Subject: Motorised mount that keeps a phone on the speaker

Hello,

We make camera supports for teachers, trainers and people who film themselves. They have asked for a motorised pan-and-tilt head, with a phone holder, that turns to follow a face. It has to work with any phone or camera, so nothing may need installing on the phone. We would build 20,000 a year in our own plant and can pay for tooling at that volume. It sells in the middle of the market, so cost matters, but a shaky head would come back to us.

The holder takes phones up to 160 mm long, 60 to 80 mm wide, 10 mm thick in their case and 250 g, upright or across. Without the holder, the head carries a 2 kg camera whose centre of mass is 50 mm above the mounting face. Customers already own Arca-type plates, 38 mm across their 45 degree flanks, and these should fit. Camera and tripod threads are 1/4-20 UNC.

Pan must go round without end at 24 degrees a second, rated at 0.4 N m. Tilt needs at least 20 degrees each way at 3.6 degrees a second, rated at 1.2 N m. The camera must not sink when the power goes off.

One charge should last 8 hours of tracking, and charging is by USB-C at 5 V. The head must also obey our 2.4 GHz hand remote, fire a camera through a 2.5 mm shutter socket, and be usable from its own controls.

It goes in a bag: at most 140 x 140 mm in plan and 160 mm high without the phone holder, and 1.1 kg with it. With a phone it must stand on a desk that slopes 10 degrees; heavy cameras can go on a tripod. Use is indoors and dry.

Please send us a proposal.

Regards

---

**1. What the load asks of each axis**

The mounting face ends up 46 mm above the tilt axis, so the camera's centre of mass is 96 mm above it. I design for 25 degrees of tilt, 5 more than asked, because desks differ in height. The camera then asks for 2 x 9.81 x 0.096 x sin 25° = 0.80 N m. The rated 1.2 N m covers that and the cradle's own weight. Pan carries no gravity load on a level desk, so its 0.4 N m is for starting, friction and slopes.

**2. Everything that needs a wire turns with the drum**

With cell and electronics in the foot, wires would cross the pan axis and need a slip ring or an end stop. I put both motors, the cell and the boards in the turning drum. The foot holds only a fixed gear and the spindle, so pan is endless.

**3. A low tilt axis between two posts**

An axis through the camera's centre of mass would need almost no torque, but its posts would have to stand outside a 160 mm phone, and the plan limit is 140 mm. So the cradle sits low, under the load. A single side arm would put the whole 20 N on a cantilever. Two posts carry the shaft in a 6001 and a 6900 bearing, 89.5 mm apart between centres.

The cradle's flat flanks lie at 32 degrees, 19.8 mm from the axis, and the deck is 20 mm below it. The cradle therefore still clears the deck at 32 degrees. A vane on the shaft cuts an optical beam at 27.

**4. The tracking camera rides in the cradle**

There it looks where the phone looks, and the controller only has to drive the face's offset to zero. The axes need no encoders; steps are counted for stored positions. The price is one six-wire ribbon across the tilt joint. It passes through a slot 12.5 mm long in the deck and loops over the shaft.

**5. Pan drive: a pinion walking round a fixed gear**

- Geared stepper: 0.13 N m. Pinion 17 teeth, gear 85, module 0.8, ratio 5.
- Torque: 0.13 x 5 x 0.9 = 0.58 N m against 0.4.
- Speed: 24 degrees a second is 4 rpm, or 20 rpm at the motor's output shaft.
- Bearings: two 608s, 12 mm apart. The tilted camera loads each with 0.8 / 0.012 = 67 N, little for this size. A wave washer takes out their play.

**6. Tilt drive: a worm, because the load must stay up**

A 5:1 spur pair on the stronger 0.2 N m motor gives 0.2 x 5 x 0.9 = 0.9 N m, short of 1.2, and leaves the motor's detent to hold the camera. A single-start worm on a 36-tooth wheel gives 0.2 x 36 x 0.31 = 2.2 N m, less 0.2 of drag, so 2.0. The 31% efficiency is an estimate.

The lead angle is atan(0.8 / 9.6) = 4.8 degrees, so the drive locks while tooth friction stays above about 0.08. At 1.2 N m plus 0.2 of drag the worm's thrust is 1.4 / 0.0144 = 97 N. A 698 ball bearing takes it in both directions. The worm slides on the flats of the motor shaft, so no thrust reaches the gearbox.

The worm is case-hardened steel and the wheel phosphor bronze, which beds in. A greased O-ring on the wheel's hub drags with about 0.2 N m. At 25 degrees an upright 250 g phone, with clip and clamp, leans with about 0.19 N m, so it isn't shown that the ring keeps it from dropping through the tooth play: both figures are estimates. They have to be measured, and the ring squeezed harder if it drags too little.

**7. Holding a camera plate and a phone**

The clamp has one fixed and one sliding 45 degree lip. The jaw can close 1.2 mm beyond a 38 mm plate and open 5 mm, so plates shift off the fixed lip and lift out. Springs open it as the knob is undone. Our own plate has a captive 1/4-20 screw and two stop screws that let it slide 7 mm each way.

The phone clip screws to that plate. Its jaws open from 55.5 to 87 mm. Two springs (0.5 mm wire, 0.24 N/mm each) grip with about 6 N at 60 mm and 15 N at 80 mm. An upright phone hangs by friction: 2 x 6 x 0.6 = 7 N against 2.5 N of weight. The clip rolls on a 10 mm pivot locked by a knob. A washer keyed to the pivot keeps rolling from undoing the knob.

**8. Power and controls**

One protected 18650 cell holds 3.7 x 3 = 11.1 Wh. At a mean of 1.1 W that is 10 hours before losses. A boost converter makes 5 V for the motors and the tracking camera. The front panel has a display, five keys and a slide switch that cuts both drives. The USB-C port is at the rear, on the case's seam.

**9. How the pieces are made at 20,000 a year**

- Drum, foot, fascia, vane, switch cap and knobs: moulded ABS. Openings in the case's side wall run to the seam at 44 mm, so drum and deck form them without slides.
- Deck with posts, and clip body, cover and slider: moulded PC-ABS. The deck needs a slide for each bearing boss.
- Chassis, motor mount, bearing retainer, cradle halves and clip bracket: PA6-GF30, for stiffness. Ball-bearing seats in chassis, mount and deck are bored after moulding, 0.06 mm under the bearing.
- Pan gear: moulded acetal. Pan pinion: sintered steel.
- Clamp body, jaw and plate: aluminium 6063-T6, sawn from extrusions, milled and anodised.
- Tilt shaft: 7075-T6 hexagon bar, 13 mm across flats, so cradle and wheel need no keys.
- Spindle, clamp stud and camera screw: cold headed steel.
- Worm: turned, hardened and ground. Worm wheel: turned and hobbed. Wheel spacer: sawn tube. Keyed washer: stamped. Springs: coiled.
- Keypad, plate pads and clip liner: pressed. Foot pad, jaw pads, films and foam: die-cut.
- Bought: motors, bearings, cell, tracking camera, display, switches, level, sockets, plugs and screws.

**10. Order of assembly**

1. Screw foot and gear to the spindle.
2. Fit the bearings in the chassis and screw it into the drum. Lower both over the spindle; add wave washer and locknut.
3. Fit the pan motor with its pinion, then cell, main board, port board and the finished front panel.
4. In the deck, fit wheel, shaft, bearings and end bolts, then the vane.
5. Close the cradle's halves round the shaft, with the ribbon laid over it first.
6. Add motor mount, worm, retainer and tilt motor from below.
7. Stand the deck beside the drum, plug in its three leads, close it and drive four screws from underneath.
8. Fit clamp, plate and phone clip. Run the worm in and test the limits.

For service, the label sticks only below the seam, so the deck lifts off without peeling it.

**11. Check against the brief**

- Plan: met, 122 x 121 mm over the keys, of 140 x 140.
- Height: met, 134.5 mm to the tip of the camera screw when level, about 143 mm at full tilt, of 160.
- Mass: the budget is 905 g with the clip; my estimate of the pieces is 7% over that, about 964 g, still under 1.1 kg. To be weighed.
- Pan: endless, met; 0.4 N m, met by calculation with 0.58. Whether the motor keeps that torque at 24 degrees a second is to be tested.
- Tilt: 20 degrees, met with 25; 1.2 N m, met by calculation with 2.0; its torque at 3.6 degrees a second is to be tested.
- 2 kg camera: torque met, 0.80 N m of the rated 1.2; steadiness to be tested.
- Holding with the power off: to be tested with run-in, greased teeth, whose friction may come near the 0.08 needed. If they slip, the worm must be thicker, for a smaller lead angle.
- Phones: width met, 55.5 to 87 mm for 60 to 80; thickness met, 11.7 mm at the tightest place for 10. A 160 mm phone goes in upright only if gripped at least 26 mm below its middle, because the bracket's foot is 54.7 mm under the roll axis. It must come out before the clip is rolled.
- Arca-type plates and 1/4-20 threads: met; the jaw closes to 36.8 mm for plates of 38, the camera screw stands 4.5 mm above the pads, and the tripod socket has 8 mm of thread.
- Nothing installed on the phone: met, the head has its own tracking camera.
- 8 hours: about 9 expected; to be tested.
- USB-C, shutter socket, own controls: sockets, display, keys and switch provided; the charger, controller and other circuits behind them aren't in the model yet, and have to be laid out on the boards and tested.
- Remote: open. Its radio, planned for the main board, isn't in the model yet; it has to be chosen to suit the remote's protocol, which the buyer must tell me, and is to be tested.
- Desk sloping 10 degrees: a phone upright at full tilt tips at about 19 by estimate; to be tested.
- Cost: not costed; pieces, tools and assembly have to be, at 20,000 a year, before release.

Faults that stay open:

- New wheel flanks see an estimated 1,200 MPa at rated torque, far more than phosphor bronze bears lastingly. The pressure left after running in has to be worked out, and the wheel throated to fit the worm if it is still too high. Their life needs a wear test.
- A heavy camera can nod through about 0.2 degrees of tooth play as it passes upright, and the pan gears leave 0.24 mm at a radius of 34, or 0.4 degrees. Against shake, the worm's distance from its wheel must be made adjustable and the pan pinion split and sprung.

Trade-offs I accept, as heavy cameras can go on a tripod and use is dry:
- With 2 kg at full tilt the head tips at about 9 degrees, so that load belongs on a tripod.
- The bearings have only their shields, so the head must stay dry.

I don't accept the open wedge between cradle and deck: it closes at less than 2 mm a second, but with the 2 kg camera leaning the same way it can press a finger 30 mm from the axis with (2.0 + 0.8) / 0.03 = 93 N, and the worm doesn't let go. Safety for fingers is therefore missed. Before I release the head for production it must have a guard that keeps them out, which the model that follows doesn't have yet. A fixed wall on the deck won't do: at full tilt back the lower edge of the cradle's front rises to about 34 mm above the deck, and at full tilt forward the lens is only 15 mm above it, behind such a wall. The guard has to fold or slide with the cradle. Its shape, its fixing and its drag on the tilt drive have to be worked out, with the full tilt and the tracking camera's view left free.

design.py (build123d, millimetres) builds the pieces and their assembly, and ends with product, the parts list, where each made piece names the folder of its shop programs. Its other words: bodies: what moves as one, the first standing still; joins: how the copies of a body hold; joints: a tree, each at 0 in the pose drawn; after: joints that move first; holds_by: the pair that keeps a setting, or hand, or load; stops: copies that meet at the end of a range; couples: gears, screws, belts and cables; followers: pushed along until they touch; springs: their two ends; cables: drawn only; order: each copy with the way it comes from, and how far; show: about six seconds of the product at work; comes_out: pulls right out; carries: the load of its use; yearly: how many are made in a year; spec: the ratings, loads, sizes and flows of such a product; aside: pushed off its place meanwhile; drives: what moves each axis; tools: tool points with their payload. Part 1 of 3:

FILE: design.py
"""Face-tracking pan-tilt head with quick-release clamp and phone clip.

The large mouldings have their origin on the pan axis at table level; the clip's pieces have theirs on the roll axis.
"""

import functools
import math

from build123d import *


# ---- Axes
TILT_Z = 84
TILT_RANGE = 25
ROLL_Z = 192.5
DRAFT, FINE_DRAFT, SHUT_OFF = 1, 0.5, 3  # the last where the mould's steel shuts on steel
INSIDE_R, SMALL_R = 1.2, 0.6  # inside corners of the mouldings: of walls, and of thin walls and ribs

# ---- Standard sizes
QUARTER_D, QUARTER_PITCH = 6.35, 1.27  # 1/4-20 UNC tripod and camera thread
PILOT_29, CLEAR_29, BOSS_29 = 2.4, 3.2, 6.4  # 2.9 mm thread-forming screws
PILOT_22, CLEAR_22, BOSS_22 = 1.8, 2.4, 4.8  # 2.2 mm thread-forming screws
B608, B698, B6001, B6900 = (8, 22, 7, 12.5), (8, 19, 6, 11.5), (12, 28, 8, 17.1), (10, 22, 6, 13.8)  # bore, outside, width, inner ring
SEAT_GRIP, SEAT_MOUTH = 0.06, 0.4  # a seat in plastic is bored this much under its bearing, behind a chamfer
FILM = 0.5
PCB = 1.6

# ---- Geared steppers, 35BYJ size
MOTOR_D, MOTOR_OFFSET, MOTOR_EARS, EAR_T = 35, 10.5, 42, 1
PAN_MOTOR_H, TILT_MOTOR_H = 22, 25
MOTOR_BOSS_D, MOTOR_SHAFT_D, MOTOR_FLATS, MOTOR_SHAFT_L = 9, 5, 3, 10
MOTOR_LEADS = (MOTOR_OFFSET + 21, -11)  # where the leads leave: behind the shaft, below the face

# ---- Foot and pan axis
FOOT_D, FOOT_TOP, FOOT_WALL, PAD_T = 104, 17.5, 2, 1
PAD_D, PAD_HOLE = 100, 34
MODULE, PAN_TEETH, PINION_TEETH = 0.8, 85, 17
GEAR_Z, GEAR_WEB, GEAR_WIDTH, GEAR_BACKLASH = 9.5, 2.5, 8, 0.16
PINION_Z, PINION_WIDTH, PINION_BACKLASH = 11.5, 8.8, 0.08
PINION_BORE, PINION_HOLE = (MOTOR_SHAFT_D + 0.06, MOTOR_FLATS + 0.06), 16.5  # the pinion lifts out with its motor
PAN_CENTRES = MODULE * (PAN_TEETH + PINION_TEETH) / 2
PINION_ANGLE = -50
PINION_AT = (PAN_CENTRES * math.cos(math.radians(PINION_ANGLE)), PAN_CENTRES * math.sin(math.radians(PINION_ANGLE)))
SPINDLE_Z, SPINDLE_TOP, PILOT_D, FLANGE_D, FLANGE_T, FLANGE_PCD = 0.6, 46.5, 14, 30, 3, 22
SOCKET_THREAD, SOCKET_DEPTH = 8, 10.5
FLANGE_Z = GEAR_Z + GEAR_WEB
FOOT_SCREWS = [(FLANGE_PCD / 2 * math.cos(a), FLANGE_PCD / 2 * math.sin(a)) for a in (0, 2 * math.pi / 3, 4 * math.pi / 3)]
PAN_BEARINGS = (16, 28)  # undersides
HUB_D, HUB_TOP = 27, PAN_BEARINGS[1] + B608[2]
WAVE = (8.5, 12, 2)  # bore, outside and fitted height of the wave washer, which bears on the inner ring only
NUT_SEAT = HUB_TOP + WAVE[2]

# ---- Drum and deck
DRUM_W, DRUM_L, DRUM_R, WALL = 122, 120, 44, 2.3  # full corners on the port side, nearly a half round in front
NOSE_W, NOSE_R = 34, 25  # the flat that carries the fascia
DRUM_Z, FLOOR_Z, SEAM_Z, SHOULDER_Z, DECK_Z, SHOULDER_IN = 18.5, 20.5, 44, 59, 64, 6.5
CEILING_Z = DECK_Z - WALL
LIP_H, LIP_T, LIP_L = 1.8, 1.2, 20
CASE_SCREWS = [(side * x, y) for x, y in ((41, -41), (40, 39)) for side in (-1, 1)]
PIP_AT, PIP_D, PIP_H = (50, -42.5), 3, 4
LABEL_W, LABEL_Z = 30, (19, 58.8)
LABEL_Y = -DRUM_L / 2 + FILM
USB_X, USB_W, USB_H, CHARGE_LAMP_X = 6.5, 8.94, 3.2, -6  # USB-C receptacle shell
JACK_AT, LEVEL_AT, LEVEL_D, LEVEL_H = (-9, -45.5), (10, -45.5), 12, 6
LEVEL_Z = DECK_Z - LEVEL_H - 1.2
RIBBON_AT, RIBBON_SLOT = (-3, -16), (-18.5, -6)  # the slot lets the ribbon swing with the cradle
RIBBON_CLIP = (-8.5, 1)

# ---- Posts and tilt axis
POST_R, POST_WALL = 19, 1.8
LEFT_POST, LEFT_FRONT, RIGHT_POST = (-43.5, -21.7), -27, (23.5, 40.5)
STEP_WALL = 1.4
STEPS = (((-41.2, -24), -26.8, 94.3), ((-40.9, -24.3), -24.6, 99.5))  # sides, front and top of the two steps on the left post
LEFT_BOSS_D, LEFT_END, RIGHT_BOSS_D, RIGHT_END = 33, -51.5, 26, 45
LEFT_SEAT, RIGHT_SEAT = LEFT_END + B6001[2], RIGHT_END - B6900[2]
BOSS_SEAM = (0.3, 0.7)  # height and width of the ridge along each side of a boss
POST_HOLE, LEFT_RELIEF = 19.5, 24
TOE_END, TOE_W, TOE_H = 48, 5, 3.6  # ribs at the foot of the right post
HEX_AF, SHAFT_THREAD, SHOULDER_D, SHAFT_CONE = 13, 13, 12.6, 30
VANE_X, VANE_R, VANE_TIP, SENSOR_Y = 31.5, 32, 3.2, 15  # the vane cuts a beam at 27 degrees
VANE_SCREW_X, VANE_SEAT, VANE_THREAD = 28.3, 1.6, 4.5  # an M2 screw holds its saddle on a flat of the shaft

# ---- Worm drive, packed with lithium EP grease
WHEEL_TEETH, WHEEL_WIDTH, WHEEL_BORE, WHEEL_BACKLASH, WORM_D = 36, 5, HEX_AF + 0.05, 0.02, 9.6
WHEEL_HUB, WHEEL_MOUTH, WHEEL_SCREW = (22.4, 11), 1.2, 4.3  # the hub's end and the set screw, from the middle of the teeth
DRAG_RING, DRAG_GROOVE = (18, 3), (6.5, 10.2)  # O-ring 18 x 3 in silicone damping grease; it drags 0.2 N m
DRAG_BORE, DRAG_WALL, DRAG_PAD = 23, -25.8, (28.6, 70.5)  # its bore in the left post's thickened wall squeezes it 17%
WORM_LEAD = math.pi * MODULE
LEAD_ANGLE = math.degrees(math.atan(MODULE / WORM_D))
WORM_X, WORM_Y = -32, -(MODULE * WHEEL_TEETH + WORM_D) / 2
SPACER_D, SPACER_WALL, SPACER_L = 18, 1.4, WORM_X - WHEEL_WIDTH / 2 - LEFT_SEAT
WORM_TIP_D, WORM_ROOT_D, WORM_GROOVE = WORM_D + 2 * MODULE, WORM_D - 2.5 * MODULE, 0.55
WORM_Z = 51.4
CIRCLIP_GROOVE, CIRCLIP_T = (7.6, 0.8, 1.7), 0.8  # DIN 471 for an 8 mm shaft; the groove's spare width lies under the bearing
CIRCLIP_TOP = CIRCLIP_GROOVE[1] + CIRCLIP_T
JOURNAL_D, TOP_JOURNAL_D, COLLAR_D, NECK_D = B698[0] + 0.009, 3.96, 10.4, 7.4  # the large journal is m5
COLLAR, THREAD, WORM_L, WORM_BORE = (CIRCLIP_TOP + B698[2], 10), (25.5, 37.5), 42.5, 6.5  # from the worm's lower end
WORM_SOCKET, SOCKET_PILOT, CHIP_ROOM = (MOTOR_SHAFT_D + 0.2, MOTOR_FLATS + 0.1), 3.2, 11.5  # room for twice the broach's chips
RETAINER_T, RETAINER_BORE, RETAINER_HOLES = 2.6, 16.6, [(-13.3, 0), (13.3, 0)]
RETAINER_SPIGOT, RETAINER_CUP = (B698[1] - 0.12, 1), (20.2, 5.2, 1.6)  # across and high; across, deep and floor
RETAINER_SCREWS = [(WORM_X + x, WORM_Y + y) for x, y in RETAINER_HOLES]
WORM_BEARING_Z = WORM_Z + CIRCLIP_TOP
TILT_FACE_Z, MOUNT_Z, MOUNT_TOP, MOUNT_HUB = 46.5, WORM_BEARING_Z - RETAINER_SPIGOT[1], 55, (24.4, 61)
MOUNT_SCREWS = [(WORM_X + dx, y) for dx in (-14.5, 14.5) for y in (-31.5, 8)]
MOUNT_PILOTS, MOUNT_RECESS = MOUNT_SCREWS[::3], (6.2, 1)  # two of the deck's bosses enter the mount, and line it up with the bush
MOUNT_SLOT, MOUNT_CLEAR = 7, 3.4  # the far boss lies in a slot that points at the near one, and takes up the two mouldings' shrinkage
TILT_CAN = (WORM_X, WORM_Y + MOTOR_OFFSET)
TILT_EARS = [(TILT_CAN[0] + s * MOTOR_EARS / 2, TILT_CAN[1]) for s in (-1, 1)]
BUSH_BORE, BUSH_D, BUSH_SEAT, BUSH_L, BUSH_Z, BUSH_BOSS = 4, 6, 5.97, 4, 90, 9.4

# ---- Chassis, cell and boards
CHASSIS_TOP, PAN_FACE_Z = 23, 24.5
CHASSIS_SCREWS = [(40, 18), (-40, 18), (-22, -38), (8, -41.5)]
PAN_EARS = [(PINION_AT[0] + s * MOTOR_EARS / 2, PINION_AT[1] + MOTOR_OFFSET) for s in (-1, 1)]
BOARD_Z, BOARD_X, BOARD_Y = 48.7, (-5, 52), (-36, 35)
CELL_D, CELL_L, CELL_Y, CELL_Z = 18.5, 68, 31, (CHASSIS_TOP + BOARD_Z) / 2
FOAM = (22, 10, 5)  # squeezed 28% above and below the cell
BOARD_TOP = BOARD_Z + PCB
BOARD_SCREWS = [(-0.5, -31.5), (47, -31.5), (41.5, 29.5), (-0.5, 17.3)]
PLUG_PITCH, PLUG_H, PLUG_Y, PLUG_GRIP = 1.25, 5.7, 0.45, 0.02  # Molex PicoBlade
HEADERS = {"pan": (4, 47.5, -22.5, 90), "tilt": (4, 10, 21, 90), "panel": (8, 22, 23, 0), "camera": (6, 1.5, -7, 0), "port": (5, 16.4, -28, 0), "shutter": (2, 7, -26, 0)}  # ways, x, y, turn
CELL_HEADER = (1.2, 27)
PORT_Z = SEAM_Z - USB_H / 2 - PCB
PORT_X, PORT_Y, PORT_TONGUE, USB_Y = (-16, 20.5), (-57.3, -43), -59.1, -56.3
PORT_SCREWS, PORT_HEADER = [(-12.5, -50.5), (17, -50.5)], (7.4, -46.3)

# ---- Front panel, in its own frame: x across, y up, z outward from the back of its board
PANEL_Y, PANEL_Z = 52.1, 40
PANEL_BOARD, PANEL_PCB = (39, 33), 1.2
FASCIA, FASCIA_BACK, FASCIA_FACE = (40, 32), 5.7, 7.5
FASCIA_BELLY = 42  # its width on the seam, from which its sides lean in with the window's
FASCIA_FLANGE, FLANGE_SPAN = (45, 35), (3.2, 4.7)
PANEL_SCREWS = [(x, y) for x in (-16.3, 16.3) for y in (-12.3, 12.3)]
DISPLAY, DISPLAY_V, DISPLAY_PINS, WINDOW = (26, 12), 8.1, -11.5, (27, 12)
KEYS, KEY_V, KEY_D, KEYPAD_SQUEEZE = [6.5 * k for k in range(-2, 3)], -2.5, 4.4, 0.5
PLUNGER_Z = 3.3  # 0.3 clear of the 2.5 mm switches when the pad is squeezed
SWITCH_AT, SWITCH_THROW, LAMP_AT, PANEL_HEADER = (-3, -10.5), 2, (9.5, -10.5), (-4, 9)

# ---- Cradle
CRADLE_W, CRADLE_L, CRADLE_Z = 41, 59, 67.5
FLANK_ANGLE, FLANK_REACH, KEEL_R, CHINE_R = 32, 19.8, 30, 13  # the belly clears the deck to 32 degrees
LEDGE_Z, NECK_W, NECK_R, CRADLE_TOP = 99.5, 30, 3, 108.5
BRIM_W, BRIM_Z = 34.4, 106.5  # the neck flares out again under the clamp
LEDGE_SCREW_X, LEDGE_SEAT = 17, LEDGE_Z - 0.1
SADDLE_MOUTH, CRADLE_SLOT_W = 0.5, 10.4  # the outer rim of each saddle and the ribbon's slot open toward the joint
TOP_SCREW, LOW_SCREWS = (0, 104.3), [(-15.3, 72.5), (15.3, 72.5)]
CRADLE_SCREW_Y, CRADLE_SPIGOT = -6, (4.2, 1.5)  # the front's bosses enter the back
CLAMP_SCREWS, SPIGOT_D = [(-9.6, -24.5), (9.6, 24.5)], 8
LENS_Z, LENS_WINDOW_D, CAMERA_Y, CAMERA_SCREWS = 92.5, 12, 18.2, [(-8, 83), (8, 83)]

# ---- Clamp and plate, from the clamp's and the plate's undersides
CLAMP_L, CLAMP_X, CLAMP_FLOOR, LIP_TOP = 70, (-23.5, 18.5), 10, 15.5
JAW_X, JAW_Z, KNOB_Z = (19.7, 26.5), 1.3, 6  # the jaw can close 1.2 further, on a narrow plate
NOTCH_W, NOTCH_Z = 9, 12
STOP_SLOT_W, STOP_SLOT_DEPTH, STOP_SLOT_R, PLATE_TRAVEL = 11, 2, 3.5, 7
STOP_SCREW_Y, STOP_SEAT, STOP_THREAD = 32.2, (7, 1.8), 6.8
GUIDE_Y, GUIDE_DEPTH, SPRING_Y, SPRING_D, SPRING_DEPTH, JAW_SPRING_DEPTH = 17.5, 11.3, 10, 5, 8, 2.8
GUIDE_PIN, GUIDE_SEAT, GUIDE_HOLE = (4, 18), 3.97, 4.1  # m6 pins, tight in the jaw and sliding in the body
CLAMP_POCKET, POCKET_R, POCKET_FLOOR, SCREW_FLOOR = ((-15, 6), (-17, 17)), 4.5, 2, 3
KNOB_D, KNOB_NECK, KNOB_GRIP = 20, 11, (10.5, 24.5)
KNOB_STUD, STUD_L, STUD_THREAD, STUD_PITCH, JAW_TRAVEL, LIP_REACH = 11, 39.5, 38, 0.8, 5, 1.9
STUD_CLIP = CLAMP_POCKET[0][1] - JAW_TRAVEL - JAW_X[1] - KNOB_STUD  # the E-clip's stop face, from the stud's head
STUD_HEAD, STUD_GROOVE = (8, 3.5), (3.2, STUD_CLIP - 0.63, STUD_CLIP + 0.02)
PLATE_Z = CRADLE_TOP + CLAMP_FLOOR
DOVETAIL_W, DOVETAIL_H, PLATE_H = 38, 3.5, 10.5  # Arca-type dovetail, 45 degree flanks
PLATE_POCKET, PLATE_POCKET_R, PLATE_WEB, CAMERA_HOLE = (24, 54), 5.5, 4, 6.6
CLIP_RECESS, CLIP_RECESS_R, CLIP_RECESS_DEPTH = ((-6, 6), (-16, 6.5)), 3.5, 1  # sinks the E-clip, with room to slide it on
GRIP_PAD, GRIP_RECESS = (20, 9, 1.5), 0.5
GRIP_PADS = [(s * x, s * y, turn) for s in (1, -1) for x, y, turn in ((7, -28.5, 0), (-12.5, -23, 90), (-12.5, 4, 90))]
PLATE_TOP = PLATE_Z + PLATE_H
BRACKET_Z = PLATE_TOP + GRIP_PAD[2] - GRIP_RECESS
SCREW_HEAD_D, SCREW_HEAD_H, SCREW_L, CLIP_GROOVE, COIN_SLOT = 14, 3, 9.5, (5, 3.05, 3.8), (1.8, 1.4)  # camera screw

# ---- Phone clip; heights of body, cover and slider are from the roll axis
BRACKET_W, BRACKET_Y, BRACKET_T, HEEL_Y, BRACKET_FOOT, BRACKET_TOP = 30, -13.4, 3.5, -22.5, 7.8, 12.5
PIVOT_D, INSERT_D, INSERT_L, CLIP_NUT = 10, 8, 6, (4, 7, 3.2)
PIVOT_SQUARE, KEYED_WASHER, KEYED_HOLE = (7.5, 1), (16, 1.5), (7.65, 0.8)  # the washer turns with the clip, so that rolling can't undo the knob
KEYED_Y = BRACKET_Y - BRACKET_T + 1.2  # the floor of its recess
CLIP_W, CLIP_BACK, CLIP_SPLIT, CLIP_FRONT, HOOK_Y = 35, -11.4, -2.9, -1.4, (11.7, 13.9)  # 12 mm from liner to hooks, for a phone in its case
CLIP_BOTTOM, CLIP_SHOULDER, CLIP_TONGUE, TONGUE_W = -36.5, 29.7, 34.7, 29
CLIP_WALL, JAW_T, HOOK_H = 2, 4, 8.5
CAP_TOP, CAP_WALL, CAP_SKIRT = 54.8, 2.3, 47.2
LEG_X, LEG_Y, LEG_END, LEG_WALL = (6.4, 14.4), (-9.2, -3.1), -16.5, 1.2
CLIP_SHUT, CLIP_OPEN = CLIP_SHOULDER - CAP_SKIRT, 14  # the jaws take 56 to 87 mm
PEG_Z, COVER_PEGS = 30, [(0, -24), (0, 20)]
CLIP_SPRING_D, CLIP_SPRING_L = 4.4, PEG_Z - LEG_END - CLIP_WALL
CLIP_SPRING_X, CLIP_SPRING_Y = sum(LEG_X) / 2, -7
JAW_PAD, LINER = (26, 12.2, 6), (28, 52, 1.1)
CLIP_KNOB_D, CLIP_KNOB_H, CLIP_KNOB_NECK, CLIP_KNOB_STUD = 19, 9, 1.8, 1.7
PHONE, PHONE_Z = (160, 74, 7.6), 202.5


# ---------------------------------------------------------------- features

ADD, CUT, KEEP = Mode.ADD, Mode.SUBTRACT, Mode.INTERSECT
WAY = {"X": Vector(1, 0, 0), "Y": Vector(0, 1, 0), "Z": Vector(0, 0, 1)}


def rise(length, angle):
    return length * math.tan(math.radians(angle))


def both(half):
    return (-half, half)


def across(axis, at):
    """The sketch plane square to an axis: (y, z) across X, (x, z) across Y, (x, y) across Z."""
    return {"X": Plane.YZ.offset(at), "Y": Plane.XZ.offset(-at), "Z": Plane.XY.offset(at)}[axis]


def outline(points):
    """A polygon; a third number rounds that corner."""
    if sum(a[0] * b[1] - b[0] * a[1] for a, b in zip(points, [*points[1:], points[0]])) < 0:
        points = points[::-1]
    with BuildSketch() as sketch:
        with BuildLine():
            Polyline(*[p[:2] for p in points], close=True)
        make_face()
        for radius in {p[2] for p in points if len(p) > 2 and p[2]}:
            corners = [Vector(*p[:2]) for p in points if p[2:] == (radius,)]
            fillet([v for v in sketch.vertices() if any((Vector(v) - c).length < 1e-6 for c in corners)], radius)
    return sketch.sketch


def mirrored(half):
    """The whole outline from its right half."""
    return [*half, *[(-p[0], *p[1:]) for p in reversed(half)]]


def prism(axis, points, start, end, draft=0, mode=ADD):
    """An outline extruded along an axis; it narrows from start by the draft."""
    extrude(across(axis, start) * outline(points), abs(end - start), WAY[axis] * math.copysign(1, end - start), taper=draft, mode=mode)


def slab(axis, u, v, start, end, radius=0, draft=0, mode=ADD):
    prism(axis, [(u[0], v[0], radius), (u[1], v[0], radius), (u[1], v[1], radius), (u[0], v[1], radius)], start, end, draft, mode)


def rod(axis, d, start, end, at=((0, 0),), draft=0, mode=ADD):
    """Round bosses or holes along an axis, d across at start."""
    length, base = abs(end - start), (Align.CENTER, Align.CENTER, Align.MIN)
    with Locations(*[Plane(across(axis, start).from_local_coords(p), z_dir=WAY[axis] * (end - start)) for p in at]):
        if draft:
            Cone(d / 2, d / 2 - rise(length, draft), length, align=base, mode=mode)
        else:
            Cylinder(d / 2, length, align=base, mode=mode)


def hole(axis, d, start, end, at=((0, 0),), draft=0):
    rod(axis, d, start, end, at, draft, CUT)


def mouth(axis, d, start, way, at=((0, 0),), size=SEAT_MOUTH):
    """The lead-in chamfer of a hole that runs from start the given way."""
    hole(axis, d + 2 * size, start, start + way * (size + 0.2), at, 45)


def pilot(axis, d, start, end, at):
    """Cored holes for thread-forming screws, with draft and a lead-in."""
    hole(axis, d + 0.05, start, end, at, FINE_DRAFT)
    mouth(axis, d + 0.05, start, math.copysign(1, end - start), at, 0.3)


def turned(profile, mode=ADD):
    """A profile of (radius, z) revolved about Z."""
    revolve(Plane.XZ * outline(profile), Axis.Z, mode=mode)


def hexagon(flats, turn=0):
    return [(flats / math.sqrt(3) * math.cos(a), flats / math.sqrt(3) * math.sin(a)) for a in (math.radians(turn + 60 * k) for k in range(6))]


def about(centre, size):
    return (centre - size / 2, centre + size / 2)


def gear(teeth, backlash):
    """Involute teeth of 20 degrees, the first on +x."""
    pitch = MODULE * teeth / 2
    base, root, tip = pitch * math.cos(math.radians(20)), pitch - 1.25 * MODULE, pitch + MODULE
    involute = lambda r: math.tan(math.acos(min(base / r, 1))) - math.acos(min(base / r, 1))
    half = lambda r: (math.pi * MODULE / 2 - backlash) / (2 * pitch) + involute(pitch) - involute(r)
    at = lambda r, a: (r * math.cos(a), r * math.sin(a))
    low, step = max(base, root), 2 * math.pi / teeth
    with BuildSketch() as sketch:
        with BuildLine():
            for middle in (k * step for k in range(teeth)):
                for side in (-1, 1):
                    ThreePointArc(*[at(r, middle + side * half(r)) for r in (low, (low + tip) / 2, tip)])
                    if low > root:
                        Line(at(root, middle + side * half(low)), at(low, middle + side * half(low)))
                Line(at(tip, middle - half(tip)), at(tip, middle + half(tip)))
                Line(at(root, middle + half(low)), at(root, middle + step - half(low)))
        make_face()
    return sketch.sketch


# ---------------------------------------------------------------- foot and pan drive

def make_foot():
    rim, floor = FOOT_D / 2, PAD_T + FOOT_WALL
    lean, seat = rise(FOOT_TOP - PAD_T, DRAFT), GEAR_Z - 2.5
    with BuildPart() as foot:
        turned([(PILOT_D / 2 + 0.1, seat), (15, seat, 0.6), (15.3, PAD_T), (rim - lean, PAD_T, 1), (rim, FOOT_TOP), (rim - FOOT_WALL, FOOT_TOP),
                (rim - FOOT_WALL - lean, floor, 1), (17.4, floor, 0.6), (17.1, GEAR_Z, 1), (PILOT_D / 2 + 0.5, GEAR_Z), (PILOT_D / 2 + 0.1, GEAR_Z - 0.4)])
        with BuildSketch(Plane.XY.offset(floor - 0.5)):  # ribs
            with PolarLocations(33.5, 6, 30):
                Rectangle(34, 1.3)
        extrude(amount=5, taper=DRAFT)
        hole("Z", 3.3, seat, GEAR_Z, FOOT_SCREWS)
    return foot.part


def make_foot_pad():
    with BuildPart() as pad:
        rod("Z", PAD_D, 0, PAD_T)
        hole("Z", PAD_HOLE, 0, PAD_T)
    return pad.part


SPINDLE = [(PILOT_D / 2 - 0.5, SPINDLE_Z), (PILOT_D / 2, SPINDLE_Z + 0.5), (PILOT_D / 2, FLANGE_Z), (FLANGE_D / 2, FLANGE_Z), (FLANGE_D / 2, FLANGE_Z + FLANGE_T),
           (6, FLANGE_Z + FLANGE_T), (6, PAN_BEARINGS[0]), (B608[0] / 2, PAN_BEARINGS[0]), (B608[0] / 2, NUT_SEAT - 0.3), (B608[0] / 2 - 0.3, NUT_SEAT),
           (3, NUT_SEAT), (3, SPINDLE_TOP - 0.6), (2.4, SPINDLE_TOP)]


def make_spindle():
    with BuildPart() as spindle:
        turned([(0, SPINDLE_Z), *SPINDLE, (0, SPINDLE_TOP)])
        hole("Z", QUARTER_D, SPINDLE_Z, SPINDLE_Z + SOCKET_THREAD)  # 1/4-20 UNC tripod socket
        hole("Z", 5.1, SPINDLE_Z, SPINDLE_Z + SOCKET_DEPTH)
        hole("Z", 3, FLANGE_Z, FLANGE_Z + FLANGE_T, FOOT_SCREWS)
    return spindle.part


def make_pan_gear():
    rim = MODULE * PAN_TEETH / 2 - 3.2
    with BuildPart() as wheel:
        extrude(gear(PAN_TEETH, GEAR_BACKLASH), GEAR_WIDTH)
        turned([(0, GEAR_WEB), (rim - 0.2, GEAR_WEB, 1), (rim, GEAR_WIDTH), (0, GEAR_WIDTH)], CUT)
        hole("Z", PILOT_D + 0.1, 0, GEAR_WEB)
        mouth("Z", PILOT_D + 0.1, GEAR_WEB, -1)
        hole("Z", 3.3, 0, GEAR_WEB, FOOT_SCREWS)
    return wheel.part


def flatted(d, flats):
    with BuildSketch() as sketch:
        Circle(d / 2)
        Rectangle(flats, d + 1, mode=KEEP)
    return sketch.sketch


def make_pan_pinion():
    with BuildPart() as pinion:
        extrude(gear(PINION_TEETH, PINION_BACKLASH), PINION_WIDTH)
        extrude(flatted(*PINION_BORE), PINION_WIDTH, mode=CUT)
    return pinion.part


def make_chassis():
    plan = [(-27, -46, 5), (31, -46, 4), (37, -35, 2), (51.5, -35, 4), (51.5, 22, 4), (44, 33, 3), (36, 33, 2), (30, 42.5, 3), (-30, 42.5, 3), (-36, 33, 2), (-45, 24, 4),
            (-45, 12, 4), (-18, 12, 3), (-18, -28, 3), (-27, -34, 4)]
    seat, root = B608[1] - SEAT_GRIP, CHASSIS_TOP - 0.5
    with BuildPart() as chassis:
        prism("Z", plan, FLOOR_Z, CHASSIS_TOP, DRAFT)
        rod("Z", HUB_D + 0.4, root, HUB_TOP, draft=DRAFT)
        rod("Z", HUB_D, FLOOR_Z, PAN_BEARINGS[0], draft=DRAFT)  # pilot in the drum's floor
        with BuildSketch(Plane.XY.offset(root)):  # ribs round the hub
            with PolarLocations(17.5, 2, 45, 180):
                Rectangle(11, 1.8)
            with PolarLocations(23, 1, 245):
                Rectangle(22, 1.8)
        extrude(amount=4, taper=DRAFT)
        rod("Z", BOSS_29 + 0.6, root, 29, CHASSIS_SCREWS, DRAFT)
        rod("Z", BOSS_29, root, BOARD_Z, BOARD_SCREWS, FINE_DRAFT)
        slab("Z", about(BOARD_SCREWS[3][0], 3.6), about(HUB_D / 2 + 0.7, 3), root, HUB_TOP - 0.5, draft=DRAFT)  # ties that post to the hub
        rod("Z", 8, root, PAN_FACE_Z, PAN_EARS, DRAFT)
        rod("Z", PINION_HOLE + 4, root, PAN_FACE_Z, [PINION_AT], DRAFT)
        for side in (-1, 1):  # the cell's pocket
            slab("Z", both(28), about(CELL_Y + side * (CELL_D / 2 + 1), 1.7), root, CELL_Z + 1, draft=FINE_DRAFT)
            slab("Z", about(side * (CELL_L / 2 + 1.1), 1.7), about(CELL_Y - 2.5, 8), root, CELL_Z - 3, draft=FINE_DRAFT)
        hole("Z", seat, PAN_BEARINGS[0], PAN_BEARINGS[0] + B608[2])
        hole("Z", seat, PAN_BEARINGS[1], HUB_TOP)
        hole("Z", 19.6, PAN_BEARINGS[1], PAN_BEARINGS[0] + B608[2], draft=DRAFT)
        mouth("Z", seat, PAN_BEARINGS[0], 1)
        mouth("Z", seat, HUB_TOP, -1)
        hole("Z", PINION_HOLE, PAN_FACE_Z, FLOOR_Z, [PINION_AT], DRAFT)
        hole("Z", 4, FLOOR_Z, PAN_FACE_Z, PAN_EARS)
        pilot("Z", PILOT_29, FLOOR_Z, 29, CHASSIS_SCREWS)
        pilot("Z", PILOT_29, BOARD_Z, BOARD_Z - 9.5, BOARD_SCREWS)
        hole("Z", 3.6, FLOOR_Z, BOARD_Z - 11.5, BOARD_SCREWS, DRAFT)
        hole("Z", 16, CHASSIS_TOP, FLOOR_Z, [(34, 1)], DRAFT)
        hole("Z", MOTOR_D + 1.6, CHASSIS_TOP, FLOOR_Z, [TILT_CAN], DRAFT)
    return chassis.part


def make_cell_pad():
    with BuildPart() as pad:
        slab("Z", both(FOAM[0] / 2), both(FOAM[1] / 2), 0, FOAM[2], 1)
    return pad.part


# ---------------------------------------------------------------- drum and deck

def drum_plan(inset):
    """The drum from above: flat sides, full rear corners, and a front of two tangent arcs."""
    side, end, nose = DRUM_W / 2, DRUM_L / 2, Vector(NOSE_W / 2, DRUM_L / 2 - NOSE_R)
    sweep_r = ((side - nose.X) ** 2 + nose.Y ** 2 - NOSE_R ** 2) / (2 * (side - nose.X - NOSE_R))
    meet = nose + (nose - Vector(side - sweep_r, 0)).normalized() * (NOSE_R - inset)
    right = [(side - DRUM_R, inset - end), (side - inset, DRUM_R - end), (side - inset, 0), (meet.X, meet.Y), (nose.X, end - inset)]
    corners, radii = mirrored(right), [DRUM_R, None, sweep_r, NOSE_R, None, NOSE_R, sweep_r, None, DRUM_R, None]
    with BuildSketch() as plan:
        with BuildLine():
            for start, stop, radius in zip(corners, corners[1:] + corners[:1], radii):
                if radius:
                    RadiusArc(start, stop, inset - radius)
                else:
                    Line(start, stop)
        make_face()
    return plan.sketch


@functools.cache
def hull(inset, end, draft=DRAFT):
    """The drum's plan, extruded up or down from the seam."""
    plan = Pos(0, 0, SEAM_Z) * drum_plan(inset)
    with BuildPart() as solid:
        extrude(plan, abs(end - SEAM_Z), (0, 0, end - SEAM_Z), taper=draft)
    return solid.part


@functools.cache
def deck_hull(inset):
    with BuildPart() as solid:
        add(hull(inset, DECK_Z - inset))
        top = solid.faces().sort_by(Axis.Z)[-1]
        chamfer(top.edges(), SHOULDER_IN - 2 * inset / 3, DECK_Z - SHOULDER_Z - inset / 2, reference=top)
        if inset == WALL:
            fillet([e for e in solid.edges() if e.bounding_box().size.Z < 0.1 and e.center().Z > SEAM_Z + 1], INSIDE_R)
    return solid.part


def lip(play):
    """The locating lips at the drum's four corners, or with play the deck's rebates for them"""
    with BuildPart() as ring:
        add(hull(WALL - LIP_T - play, SEAM_Z + LIP_H + 2 * play, 0))
        add(hull(WALL + 5 * play, DECK_Z, 0), mode=CUT)
        with BuildSketch(Plane.XY.offset(SEAM_Z)):
            with PolarLocations(DRUM_W / 2, 4, 45):
                Rectangle(DRUM_R, LIP_L + 4 * play)
        extrude(amount=2 * LIP_H, mode=KEEP)
    return ring.part


def label_recess(end):
    half = LABEL_W / 2 + 0.2
    slab("Z", both(half), (-DRUM_L, LABEL_Y), SEAM_Z, end, draft=-FINE_DRAFT, mode=CUT)


def wall_notches(way):
    """Openings for fascia, charge lamp and USB-C socket, from the seam up (1) or down (-1)."""
    port_wall, (wide, end) = about(-DRUM_L / 2 + 1, 4), (USB_W + 0.8, SEAM_Z + USB_H / 2 + 0.3) if way > 0 else (13, PORT_Z - 0.1)
    with BuildPart() as notches:
        slab("Z", both(FASCIA_BELLY / 2 + 0.25), about(DRUM_L / 2 - 0.5, 8), SEAM_Z, PANEL_Z + way * (FASCIA[1] / 2 + 0.2), draft=SHUT_OFF)
        slab("Z", about(USB_X, wide), port_wall, SEAM_Z, end, draft=SHUT_OFF)
        rod("Y", 2, *port_wall, [(CHARGE_LAMP_X, SEAM_Z)])
    return notches.part


WALL_TIES = [Location((x + math.copysign(2.4, x), y + 2), math.copysign(40, x)) for x, y in CASE_SCREWS[2:]]


@functools.cache
def make_drum():
    root, guide = FLOOR_Z - 0.5, PANEL_Y + FLANGE_SPAN[0] - 0.1
    with BuildPart() as drum:
        add(hull(0, DRUM_Z))
        fillet(drum.edges().group_by(Axis.Z)[0], 1.2)
        with BuildPart(mode=CUT) as room:
            add(hull(WALL, FLOOR_Z))
            fillet(room.edges().group_by(Axis.Z)[0], INSIDE_R)
        add(lip(0))
        rod("Z", PIP_D, DRUM_Z + 0.5, DRUM_Z - PIP_H, [PIP_AT], 3)
        rod("Z", 10.6, root, SEAM_Z, CASE_SCREWS, DRAFT)  # screw towers
        with BuildSketch(Plane.XY.offset(root)):  # the front towers join the wall
            with Locations(*WALL_TIES):
                Rectangle(3.6, 7.4)
        extrude(amount=SEAM_Z - root, taper=FINE_DRAFT)
        hole("Z", 7, DRUM_Z, SEAM_Z - 2.5, CASE_SCREWS, DRAFT)
        hole("Z", CLEAR_29, SEAM_Z - 2.5, SEAM_Z, CASE_SCREWS)
        rod("Z", BOSS_22 + 1.4, root, PORT_Z, PORT_SCREWS, FINE_DRAFT)
        pilot("Z", PILOT_22, PORT_Z, PORT_Z - 6.5, PORT_SCREWS)
        hole("Z", 2.8, DRUM_Z, PORT_Z - 8.5, PORT_SCREWS, DRAFT)
        for side in (-1, 1):  # guides for the fascia
            edge = FASCIA_FLANGE[0] / 2 + 0.15
            prism("Z", [(side * x, y) for x, y in ((edge - 2.5, guide - 1.9), (edge + 1.9, guide - 1.9), (edge + 1.9, guide + 2.9), (edge, guide + 2.9), (edge, guide), (edge - 2.5, guide))],
                  root, SEAM_Z - 1, FINE_DRAFT)
        label_recess(DRUM_Z)
        add(wall_notches(-1), mode=CUT)
        hole("Z", HUB_D + 0.3, DRUM_Z, FLOOR_Z)
        mouth("Z", HUB_D + 0.3, FLOOR_Z, -1)
        hole("Z", PINION_HOLE + 0.5, DRUM_Z, FLOOR_Z, [PINION_AT])
        hole("Z", 4.4, FLOOR_Z, FLOOR_Z - 0.7, PAN_EARS, DRAFT)  # clears the tips of the motor's screws
        hole("Z", CLEAR_29, DRUM_Z, FLOOR_Z, CHASSIS_SCREWS)
    return drum.part


def post(span, front, inset=0, edge=0, outer_wall=1):
    """A round-topped post from x to x, or with an inset the room in it."""
    foot, top, radius = CEILING_Z - 0.5 if inset else DECK_Z - 0.5, TILT_Z + POST_R - inset, POST_R - inset - 0.7
    side = lambda y, z: y - math.copysign(1, y) * (inset + rise(z - TILT_Z, DRAFT))
    lean, left, right = rise(top + 1 - foot, DRAFT), span[0] + inset, span[1] - inset * outer_wall
    with BuildPart() as solid:
        prism("X", [(side(front, foot), foot), (side(POST_R, foot), foot), (side(POST_R, top), top, radius), (side(front, top), top, radius)], span[0] - 1, span[1] + 1)
        prism("Y", [(left, foot), (right, foot), (right - lean, top + 1), (left + lean, top + 1)], 2 * front, -2 * front, mode=KEEP)
        if edge:
            faces = [f for f in solid.faces() if abs(f.normal_at().X) > 0.9]
            fillet([e for f in faces for e in f.edges() if e.center().Z > foot + 1], edge)
    return solid.part


TOE_Y = POST_R + rise(TILT_Z - DECK_Z + 0.5, DRAFT) - TOE_W / 2  # flush with the post's faces


def deck_room(part=1):
    """The hollow under the deck and in its posts; with part 0.5, out to the middle of the walls."""
    edge = POST_WALL / 2 if part == 1 else 0
    with BuildPart() as room:
        add(deck_hull(WALL * part))
        add(post(LEFT_POST, LEFT_FRONT, POST_WALL * part, edge))
        add(post(RIGHT_POST, -POST_R, POST_WALL * part, edge, outer_wall=1.5))
        for ((left, right), front, top), front_wall in zip(STEPS, (POST_WALL, STEP_WALL)):
            slab("Z", (left + STEP_WALL * part, right - STEP_WALL * part), (front + front_wall * part, -10), TILT_Z, top - STEP_WALL * part, draft=DRAFT)
        for side in (-1, 1):
            slab("Z", (RIGHT_POST[1] - 4, TOE_END - 1.6 * part), about(side * TOE_Y, TOE_W - 2 * POST_WALL * part), CEILING_Z - 0.5, DECK_Z + TOE_H - 1.6 * part, draft=DRAFT)
    return room.part


@functools.cache
def make_deck():
    axis, root = [(0, TILT_Z)], CEILING_Z + 0.5
    with BuildPart() as deck:
        add(deck_hull(0))
        add(post(LEFT_POST, LEFT_FRONT, edge=2.2))
        add(post(RIGHT_POST, -POST_R, edge=1.6))
        for side in (-1, 1):
            with BuildPart() as toe:
                slab("Z", (RIGHT_POST[1] - 4, TOE_END), about(side * TOE_Y, TOE_W), DECK_Z - 0.5, DECK_Z + TOE_H, 1, DRAFT)
                fillet(toe.edges().group_by(Axis.Z)[-1], 0.7)
        top = [f for f in deck.faces().filter_by(Plane.XY) if abs(f.center().Z - DECK_Z) < 0.01][0]
        fillet([e for w in top.inner_wires() for e in w.edges()], 1.2)
        for sides, front, height in STEPS:
            with BuildPart() as step:
                slab("Z", sides, (front, -10), TILT_Z, height, 1.4, DRAFT)
                fillet(step.edges().group_by(Axis.Z)[-1], 1)
        for d, wall, end in ((LEFT_BOSS_D, LEFT_POST[0], LEFT_END), (RIGHT_BOSS_D, RIGHT_POST[1], RIGHT_END)):
            out = math.copysign(1, end)
            with BuildPart() as boss:
                rod("X", d + 0.2, wall - 1.7 * out, end, axis, DRAFT)
                fillet(boss.edges().filter_by(GeomType.CIRCLE).sort_by(Axis.X)[0 if out < 0 else -1], 0.6)
                slab("X", both(d / 2 + BOSS_SEAM[0]), about(TILT_Z, BOSS_SEAM[1]), wall, end - out, draft=DRAFT)
                with BuildPart() as collar:  # it runs out into the boss in a cove
                    rod("X", d + 1.2, wall - 1.7 * out, wall + (0.8 + INSIDE_R) * out, axis, 3)
                    with Locations(facing((wall + (0.7 + INSIDE_R) * out, 0, TILT_Z), (out, 0, 0), FRONT)):
                        Torus(d / 2 + INSIDE_R, INSIDE_R, mode=CUT)
        add(deck_room(), mode=CUT)
        add(lip(0.1), mode=CUT)
        with BuildPart():
            rod("Z", BOSS_29 + 0.3, root, SEAM_Z, CASE_SCREWS, FINE_DRAFT)
            with BuildSketch(Plane.XY.offset(root)):
                with Locations(*WALL_TIES):
                    Rectangle(5.6, 3.6)
            extrude(amount=SEAM_Z + LIP_H + 0.5 - root, taper=FINE_DRAFT)
            add(deck_hull(WALL / 2), mode=KEEP)
        with BuildPart():  # the boss of the worm's upper bush and the pad for the drag ring hang in the left post
            slab("Z", about(WORM_X, BUSH_BOSS), (2 * LEFT_FRONT, WORM_Y + BUSH_BOSS / 2), TILT_Z + POST_R, BUSH_Z, BUSH_BOSS / 2 - 0.5, DRAFT)
            slab("Z", (DRAG_WALL, LEFT_POST[1]), both(DRAG_PAD[0] / 2), TILT_Z + POST_R, DRAG_PAD[1], 0.6, FINE_DRAFT)
            add(deck_room(0.5), mode=KEEP)
        hole("Z", WORM_TIP_D + 1.2, BUSH_Z, CEILING_Z - 0.5, [(WORM_X, WORM_Y)], -FINE_DRAFT)
        hole("Z", BUSH_SEAT, BUSH_Z, BUSH_Z + BUSH_L, [(WORM_X, WORM_Y)])
        hole("Z", BUSH_D - 0.4, BUSH_Z, STEPS[1][2] - 2, [(WORM_X, WORM_Y)], FINE_DRAFT)
        mouth("Z", BUSH_SEAT, BUSH_Z, 1, [(WORM_X, WORM_Y)], 0.3)
        for place in MOUNT_SCREWS:
            end = MOUNT_TOP - MOUNT_RECESS[1] * (place in MOUNT_PILOTS)
            rod("Z", BOSS_29, root, end, [place], DRAFT)
            pilot("Z", PILOT_29, end, root, [place])
        pilot("Z", PILOT_29, SEAM_Z, CEILING_Z - 1, CASE_SCREWS)
        for y in (-35, 33):  # stiffening ribs
            slab("Z", both(33), about(y, 1.3), root, CEILING_Z - 1.8, draft=DRAFT)
        for (_, outside, *_), end, seat in ((B6001, LEFT_END, LEFT_SEAT), (B6900, RIGHT_END, RIGHT_SEAT)):
            hole("X", outside - SEAT_GRIP, end, seat, axis)
            mouth("X", outside - SEAT_GRIP, end, -math.copysign(1, end), axis)
        hole("X", POST_HOLE, RIGHT_SEAT, RIGHT_POST[0] - 1, axis)
        hole("X", LEFT_RELIEF, LEFT_SEAT, DRAG_WALL, axis)
        hole("X", LEFT_RELIEF, DRAG_WALL, DRAG_WALL + 2, axis, 25)  # leads the wheel's hub and its ring into the bore
        hole("X", DRAG_BORE, DRAG_WALL, LEFT_POST[1] + 1, axis)
        rod("Z", LEVEL_D + 3.4, root, LEVEL_Z - 1.6, [LEVEL_AT], DRAFT)
        hole("Z", LEVEL_D + 0.4, DECK_Z, LEVEL_Z, [LEVEL_AT], DRAFT)
        hole("Z", 5.2, CEILING_Z, DECK_Z, [JACK_AT])
        slab("Z", about(RIBBON_AT[0], 11), RIBBON_SLOT, CEILING_Z, DECK_Z, 2, mode=CUT)
        fillet([e for e in deck.edges(Select.LAST).filter_by(Plane.XY) if abs(e.center().X - RIBBON_AT[0]) < 6], 0.8)  # no sharp edge for the ribbon
        label_recess(DECK_Z)
        add(wall_notches(1), mode=CUT)
    return deck.part


def make_port_label():
    with BuildPart() as label:
        slab("Z", both(LABEL_W / 2), (LABEL_Z[0] - SEAM_Z, LABEL_Z[1] - SEAM_Z), 0, FILM, 0.5)
        with BuildSketch():
            with Locations((USB_X, 0)):
                SlotOverall(USB_W + 0.6, USB_H + 0.6)
            with Locations((CHARGE_LAMP_X, 0)):
                Circle(1.5)
        extrude(amount=FILM, mode=CUT)
    return label.part


# ---------------------------------------------------------------- tilt drive

def make_motor_mount():
    worm, (hub_d, hub_top), seat = [(WORM_X, WORM_Y)], MOUNT_HUB, B698[1] - SEAT_GRIP
    (_, rear), (_, front), (_, ear) = *MOUNT_SCREWS[:2], TILT_EARS[0]
    (near, far), (recess, sunk), lead_in = MOUNT_PILOTS, MOUNT_RECESS, 0.3
    plan = mirrored([(19.3, rear - 4.8, 4), (19.3, ear - 9, 3), (25.2, ear - 3, 3), (25.2, ear + 3, 3), (19.3, ear + 9, 3), (19.3, front + 4.8, 4)])
    with BuildPart() as mount:
        prism("Z", [(WORM_X + x, y, radius) for x, y, radius in plan], MOUNT_Z, MOUNT_TOP, DRAFT)
        rod("Z", 7.4, MOUNT_Z, TILT_FACE_Z, TILT_EARS, DRAFT)
        rod("Z", hub_d, MOUNT_TOP - 0.5, hub_top, worm, DRAFT)
        slab("Z", about(WORM_X, 2 * RETAINER_HOLES[1][0] + BOSS_29), about(WORM_Y, BOSS_29), MOUNT_TOP - 0.5, hub_top, BOSS_29 / 2 - 0.2, DRAFT)
        for x in both(8):
            slab("Z", about(WORM_X + x, 2), (WORM_Y, front + 2), MOUNT_TOP - 0.5, hub_top - 1.5, draft=DRAFT)
        hole("Z", seat, MOUNT_Z, WORM_BEARING_Z + B698[2], worm)
        mouth("Z", seat, MOUNT_Z, 1, worm)
        hole("Z", RETAINER_BORE, MOUNT_Z, hub_top, worm)
        pilot("Z", PILOT_29, TILT_FACE_Z, MOUNT_TOP, TILT_EARS)
        pilot("Z", PILOT_29, MOUNT_Z, hub_top, RETAINER_SCREWS)
        hole("Z", MOUNT_CLEAR, MOUNT_Z, MOUNT_TOP, MOUNT_SCREWS)
        hole("Z", recess, MOUNT_TOP, MOUNT_TOP - sunk, [near])
        mouth("Z", recess, MOUNT_TOP, -1, [near], lead_in)
        for wider, deep, taper in ((0, sunk, 0), (2 * lead_in, 2 * lead_in, 45)):
            with BuildSketch(Plane.XY.offset(MOUNT_TOP)):
                with Locations(far):
                    SlotOverall(MOUNT_SLOT + wider, recess + wider, rotation=math.degrees(math.atan2(far[1] - near[1], far[0] - near[0])))
            extrude(amount=-deep, taper=taper, mode=CUT)
    return mount.part


RETAINER_OUTLINE = mirrored([(6, -12.3, 4), (17.3, -3.2, 2), (17.3, 3.2, 2), (6, 12.3, 4)])


def make_bearing_retainer():
    """Shuts the worm's bearing in, and centres the motor's boss on the same seat."""
    (spigot_d, spigot), (cup_d, deep, floor), boss = RETAINER_SPIGOT, RETAINER_CUP, MOTOR_BOSS_D + 0.05
    with BuildPart() as retainer:
        prism("Z", RETAINER_OUTLINE, 0, -RETAINER_T, DRAFT)
        rod("Z", spigot_d, 0, spigot)
        chamfer(retainer.edges().group_by(Axis.Z)[-1], 0.3)
        rod("Z", cup_d, -RETAINER_T, -deep, draft=DRAFT)
        hole("Z", RETAINER_BORE, spigot, floor - deep, draft=DRAFT)
        hole("Z", boss, -deep, floor - deep)
        mouth("Z", boss, -deep, 1, size=0.3)
        hole("Z", CLEAR_29, 0, -RETAINER_T, RETAINER_HOLES)
    return retainer.part


WORM = [(JOURNAL_D / 2 - 0.2, 0), (JOURNAL_D / 2, 0.2), (JOURNAL_D / 2, COLLAR[0]), (COLLAR_D / 2, COLLAR[0]), (COLLAR_D / 2, COLLAR[1]), (NECK_D / 2, COLLAR[1]),
        (NECK_D / 2, THREAD[0]), (WORM_TIP_D / 2, THREAD[0]), (WORM_TIP_D / 2, THREAD[1]), (TOP_JOURNAL_D / 2, THREAD[1]),
        (TOP_JOURNAL_D / 2, WORM_L - 0.5), (TOP_JOURNAL_D / 2 - 0.5, WORM_L)]
GROOVE_START = TILT_Z - WORM_Z - 4.25 * WORM_LEAD  # puts a groove on the wheel's level tooth


def make_worm():
    root, tip, (bottom, low, high) = WORM_ROOT_D / 2, WORM_TIP_D / 2 + 0.2, CIRCLIP_GROOVE
    flank = WORM_GROOVE / 2 + rise(tip - root, 20)
    section = Plane.XZ * outline([(root, -WORM_GROOVE / 2), (tip, -flank), (tip, flank), (root, WORM_GROOVE / 2)])
    groove = sweep(section, Helix(WORM_LEAD, WORM_LEAD, root), is_frenet=True)
    with BuildPart() as worm:
        turned([(0, 0), *WORM, (0, WORM_L)])
        for turn in range(7):
            with Locations((0, 0, GROOVE_START + turn * WORM_LEAD)):
                add(groove, mode=CUT)
        turned([(bottom / 2, low), (B698[0], low), (B698[0], high), (bottom / 2, high)], CUT)
        extrude(flatted(*WORM_SOCKET), WORM_BORE, mode=CUT)  # slides on the motor's flats, so that no thrust reaches its gearbox
        hole("Z", SOCKET_PILOT, 0, WORM_BORE + CHIP_ROOM)
    return worm.part

def make_worm_wheel():
    """Its teeth are hobbed straight, and bed in on the hard worm when the drive is run in."""
    twist = math.degrees(rise(WHEEL_WIDTH, LEAD_ANGLE) / (MODULE * WHEEL_TEETH / 2))
    teeth, half, (hub_d, end), (low, high) = gear(WHEEL_TEETH, WHEEL_BACKLASH), WHEEL_WIDTH / 2, WHEEL_HUB, DRAG_GROOVE
    with BuildPart() as wheel:
        loft([Pos(0, 0, s * half) * Rot(0, 0, s * twist / 2) * teeth for s in (-1, 1)], ruled=True)
        turned([(0, half), (hub_d / 2, half), (hub_d / 2, low), (DRAG_RING[0] / 2, low), (DRAG_RING[0] / 2, high), (hub_d / 2, high), (hub_d / 2, end), (0, end)])
        prism("Z", hexagon(WHEEL_BORE), -half, end, mode=CUT)
        mouth("Z", HEX_AF, -half, 1, size=WHEEL_MOUTH)
        hole("Y", 3, 0, -hub_d / 2, [(0, WHEEL_SCREW)])  # M3
    return wheel.part


def make_wheel_spacer():
    with BuildPart() as spacer:
        rod("Z", SPACER_D, 0, SPACER_L)
        hole("Z", SPACER_D - 2 * SPACER_WALL, 0, SPACER_L)
    return spacer.part


SHAFT_ENDS = (LEFT_END, RIGHT_END)  # the washers are bolted solid on these, and shut the inner rings in
SHAFT_STEP = 1  # a round shoulder that touches the inner ring only


def make_tilt_shaft():
    (left, right), big, small = SHAFT_ENDS, B6001[0] / 2, B6900[0] / 2
    with BuildPart() as shaft:
        prism("Z", hexagon(HEX_AF), LEFT_SEAT, RIGHT_SEAT - SHAFT_STEP)
        rod("Z", SHOULDER_D, RIGHT_SEAT - SHAFT_STEP, left, draft=-SHAFT_CONE, mode=KEEP)  # leads the hexagon into the wheel
        turned([(0, left), (big - 0.4, left), (big, left + 0.4), (big, RIGHT_SEAT - 2 * SHAFT_STEP), (SHOULDER_D / 2, RIGHT_SEAT - 2 * SHAFT_STEP),
                (SHOULDER_D / 2, RIGHT_SEAT), (small, RIGHT_SEAT), (small, right - 0.4), (small - 0.4, right), (0, right)])
        for end, way in ((left, 1), (right, -1)):
            hole("Z", 6, end, end + way * SHAFT_THREAD)
            hole("Z", 5, end, end + way * (SHAFT_THREAD + 2))
        hole("Y", 3, -HEX_AF, HEX_AF, [(0, x) for x in both(LEDGE_SCREW_X)])
        for d, depth in ((2, VANE_THREAD), (1.6, VANE_THREAD + 0.7)):
            hole("Y", d, -HEX_AF / 2, depth - HEX_AF / 2, [(0, VANE_SCREW_X)])
    return shaft.part


def make_limit_vane():
    seat, screw = -HEX_AF / 2 - VANE_SEAT, VANE_SCREW_X - VANE_X
    with BuildPart() as vane:
        with BuildSketch(across("Y", seat)):
            Rectangle(8, 2.2)
        with BuildSketch(across("Y", -VANE_R)):
            Rectangle(VANE_TIP, 1.7)
        loft()
        slab("Y", both(HEX_AF / 2), (screw - 2.2, 1.4), seat + 4, seat, 0.5, DRAFT)
        prism("Z", [(x, y + 0.1) for x, y in hexagon(HEX_AF + 0.2)], -HEX_AF, HEX_AF, mode=CUT)  # it lies on the flat, and clears the two beside it
        hole("Y", 2.2, seat, 0, [(0, screw)])
    return vane.part


# ---------------------------------------------------------------- cradle

def cradle_side(side, inset, top):
    """The cradle seen along the tilt axis: a round keel, a flat flank and a round chine."""
    end, keel, reach, slope = CRADLE_L / 2 - inset, CRADLE_Z + inset, FLANK_REACH - inset, math.radians(FLANK_ANGLE)
    start, lift = (reach - (TILT_Z - keel) * math.cos(slope)) / math.sin(slope), rise(CRADLE_L / 2, FINE_DRAFT)
    belly = [(0, keel), (start + lift / math.tan(slope), keel + lift, KEEL_R - inset), (end, keel + rise(end - start, FLANK_ANGLE), CHINE_R - inset)]
    prism("X", [(side * y, *rest) for y, *rest in (*belly, (end, top), (0, top))], -CRADLE_W, CRADLE_W, mode=KEEP)


def cradle_hull(side, inset=0):
    wide, neck, brim = [width / 2 - inset for width in (CRADLE_W, NECK_W, BRIM_W)]
    groove = [(neck, LEDGE_Z - inset, NECK_R), (neck, BRIM_Z - (brim - neck), NECK_R), (brim, BRIM_Z)]
    with BuildPart() as half:
        prism("Y", mirrored([(wide, DECK_Z), (wide, LEDGE_Z - inset), *groove, (brim, PLATE_Z)]), 0, side * CRADLE_L / 2, FINE_DRAFT)
        cradle_side(side, inset, CRADLE_TOP - inset)
        if not inset:
            fillet([e for e in half.edges() if abs(e.center().X) > neck - 1 and abs(e.center().Y) > 1 and e.center().Z < CRADLE_TOP - 0.1 and not
                    (abs(e.center().X) < wide - 1 and abs(e.center().Y) < CRADLE_L / 2 - 0.1)], 0.7)
    return half.part


def cradle_room(side):
    """The hollow of a half, less its ribs and bosses"""
    wide, ledge, saddle, end = CRADLE_W / 2 - 1.8, LEDGE_Z - 2, TILT_Z + HEX_AF / 2 - 0.5, side * CRADLE_L / 2
    boss_x, boss_y = CLAMP_SCREWS[side > 0]
    with BuildPart() as room:
        prism("Y", mirrored([(wide, DECK_Z), (wide, ledge, 0.6), (14.5, ledge, 0.6), (14.5, saddle), (12.6, saddle), (12.6, CRADLE_TOP - 2.2, 0.6)]), 0, end, FINE_DRAFT)
        cradle_side(side, 2, CRADLE_TOP)
        grow = 3.7 if side < 0 else 2.5
        for x, z in LOW_SCREWS:
            slab("Y", sorted((x - math.copysign(grow, x), 2 * x)), (DECK_Z, z + grow), 0, end, grow - 0.5, -FINE_DRAFT, CUT)
        grow = 4.3 if side < 0 else 2.5
        slab("Y", about(TOP_SCREW[0], 2 * grow), (TOP_SCREW[1] - grow, PLATE_Z), 0, end, grow - 0.5, -FINE_DRAFT, CUT)
        prism("Z", [(boss_x - side * 3, boss_y - side * 3, 2.5), (side * NECK_W / 2, boss_y - side * 3), (side * NECK_W / 2, end), (boss_x - side * 3.2, end)], CRADLE_TOP, LEDGE_Z, mode=CUT)
        if side > 0:
            hole("Y", BOSS_22, CAMERA_Y, end, CAMERA_SCREWS, -DRAFT)
    return room.part


def cradle_notches(side):
    """What opens toward the joint of the halves: the shaft's saddles, the ledge screws' seats and the ribbon's slot."""
    ledge_screws, flat, rim = [(x, 0) for x in both(LEDGE_SCREW_X)], HEX_AF / 2 + 0.02, CRADLE_W / 2 - SADDLE_MOUTH
    corner = rise(flat, 30)
    opened = flat + rise(corner, SHUT_OFF)
    with BuildPart() as notches:
        prism("X", [(y, TILT_Z + z) for y, z in hexagon(2 * flat)], -rim, rim)
        for out in (-1, 1):
            prism("X", [(side * y, TILT_Z + z) for y, z in ((0, -opened), (corner, -flat), (2 * corner, 0), (corner, flat), (0, opened))], out * rim, out * CRADLE_W)
        slab("Y", both(CRADLE_W / 2 + 2), (DECK_Z, LEDGE_Z), 0, side * CRADLE_L / 2, draft=SHUT_OFF, mode=KEEP)
        rod("Z", 6.6, LEDGE_SEAT, CRADLE_TOP, ledge_screws)
        rod("Z", 3.2, TILT_Z, LEDGE_SEAT, ledge_screws)
        if side < 0:
            slab("Y", about(RIBBON_AT[0], CRADLE_SLOT_W), (CRADLE_Z - 2, TILT_Z - 7), 0, RIBBON_SLOT[0], draft=SHUT_OFF)
    return notches.part


def cradle_half(side):
    with BuildPart() as half:
        add(cradle_hull(side))
        with BuildPart():  # half of the clamp's pilot
            rod("Z", SPIGOT_D - 0.15, CRADLE_TOP - 0.5, CRADLE_TOP + POCKET_FLOOR, draft=2)
            slab("Z", both(SPIGOT_D), (0, side * SPIGOT_D), LEDGE_Z, PLATE_Z, mode=KEEP)
        add(cradle_room(side), mode=CUT)
        add(cradle_notches(side), mode=CUT)
        pilot("Z", PILOT_29, CRADLE_TOP, LEDGE_Z + 1.3, [CLAMP_SCREWS[side > 0]])
    return half.part


def make_cradle_back():
    with BuildPart() as back:
        add(cradle_half(-1))
        hole("Y", 6.2, -CRADLE_L / 2, CRADLE_SCREW_Y, [TOP_SCREW], DRAFT)
        hole("Y", 5, -CRADLE_L / 2, CRADLE_SCREW_Y, LOW_SCREWS, FINE_DRAFT)
        hole("Y", CLEAR_22 + 0.1, 0, CRADLE_SCREW_Y, [TOP_SCREW, *LOW_SCREWS], FINE_DRAFT)
        hole("Y", CRADLE_SPIGOT[0] + 0.1, 0, -CRADLE_SPIGOT[1] - 0.2, [TOP_SCREW, *LOW_SCREWS])
        mouth("Y", CRADLE_SPIGOT[0] + 0.1, 0, -1, [TOP_SCREW, *LOW_SCREWS], 0.3)
    return back.part


def make_cradle_front():
    with BuildPart() as front:
        add(cradle_half(1))
        rod("Y", CRADLE_SPIGOT[0], 0, -CRADLE_SPIGOT[1], [TOP_SCREW, *LOW_SCREWS])
        pilot("Y", PILOT_22, -CRADLE_SPIGOT[1], 13, [TOP_SCREW, *LOW_SCREWS])
        pilot("Y", PILOT_22, CAMERA_Y, CAMERA_Y + 8, CAMERA_SCREWS)
        hole("Y", 8.4, CRADLE_L / 2 - 3, CRADLE_L / 2, [(0, LENS_Z)])
        hole("Y", LENS_WINDOW_D + 0.3, CRADLE_L / 2, CRADLE_L / 2 - FILM, [(0, LENS_Z)])
    return front.part


def make_lens_window():
    with BuildPart() as window:
        rod("Z", LENS_WINDOW_D, 0, FILM)
    return window.part
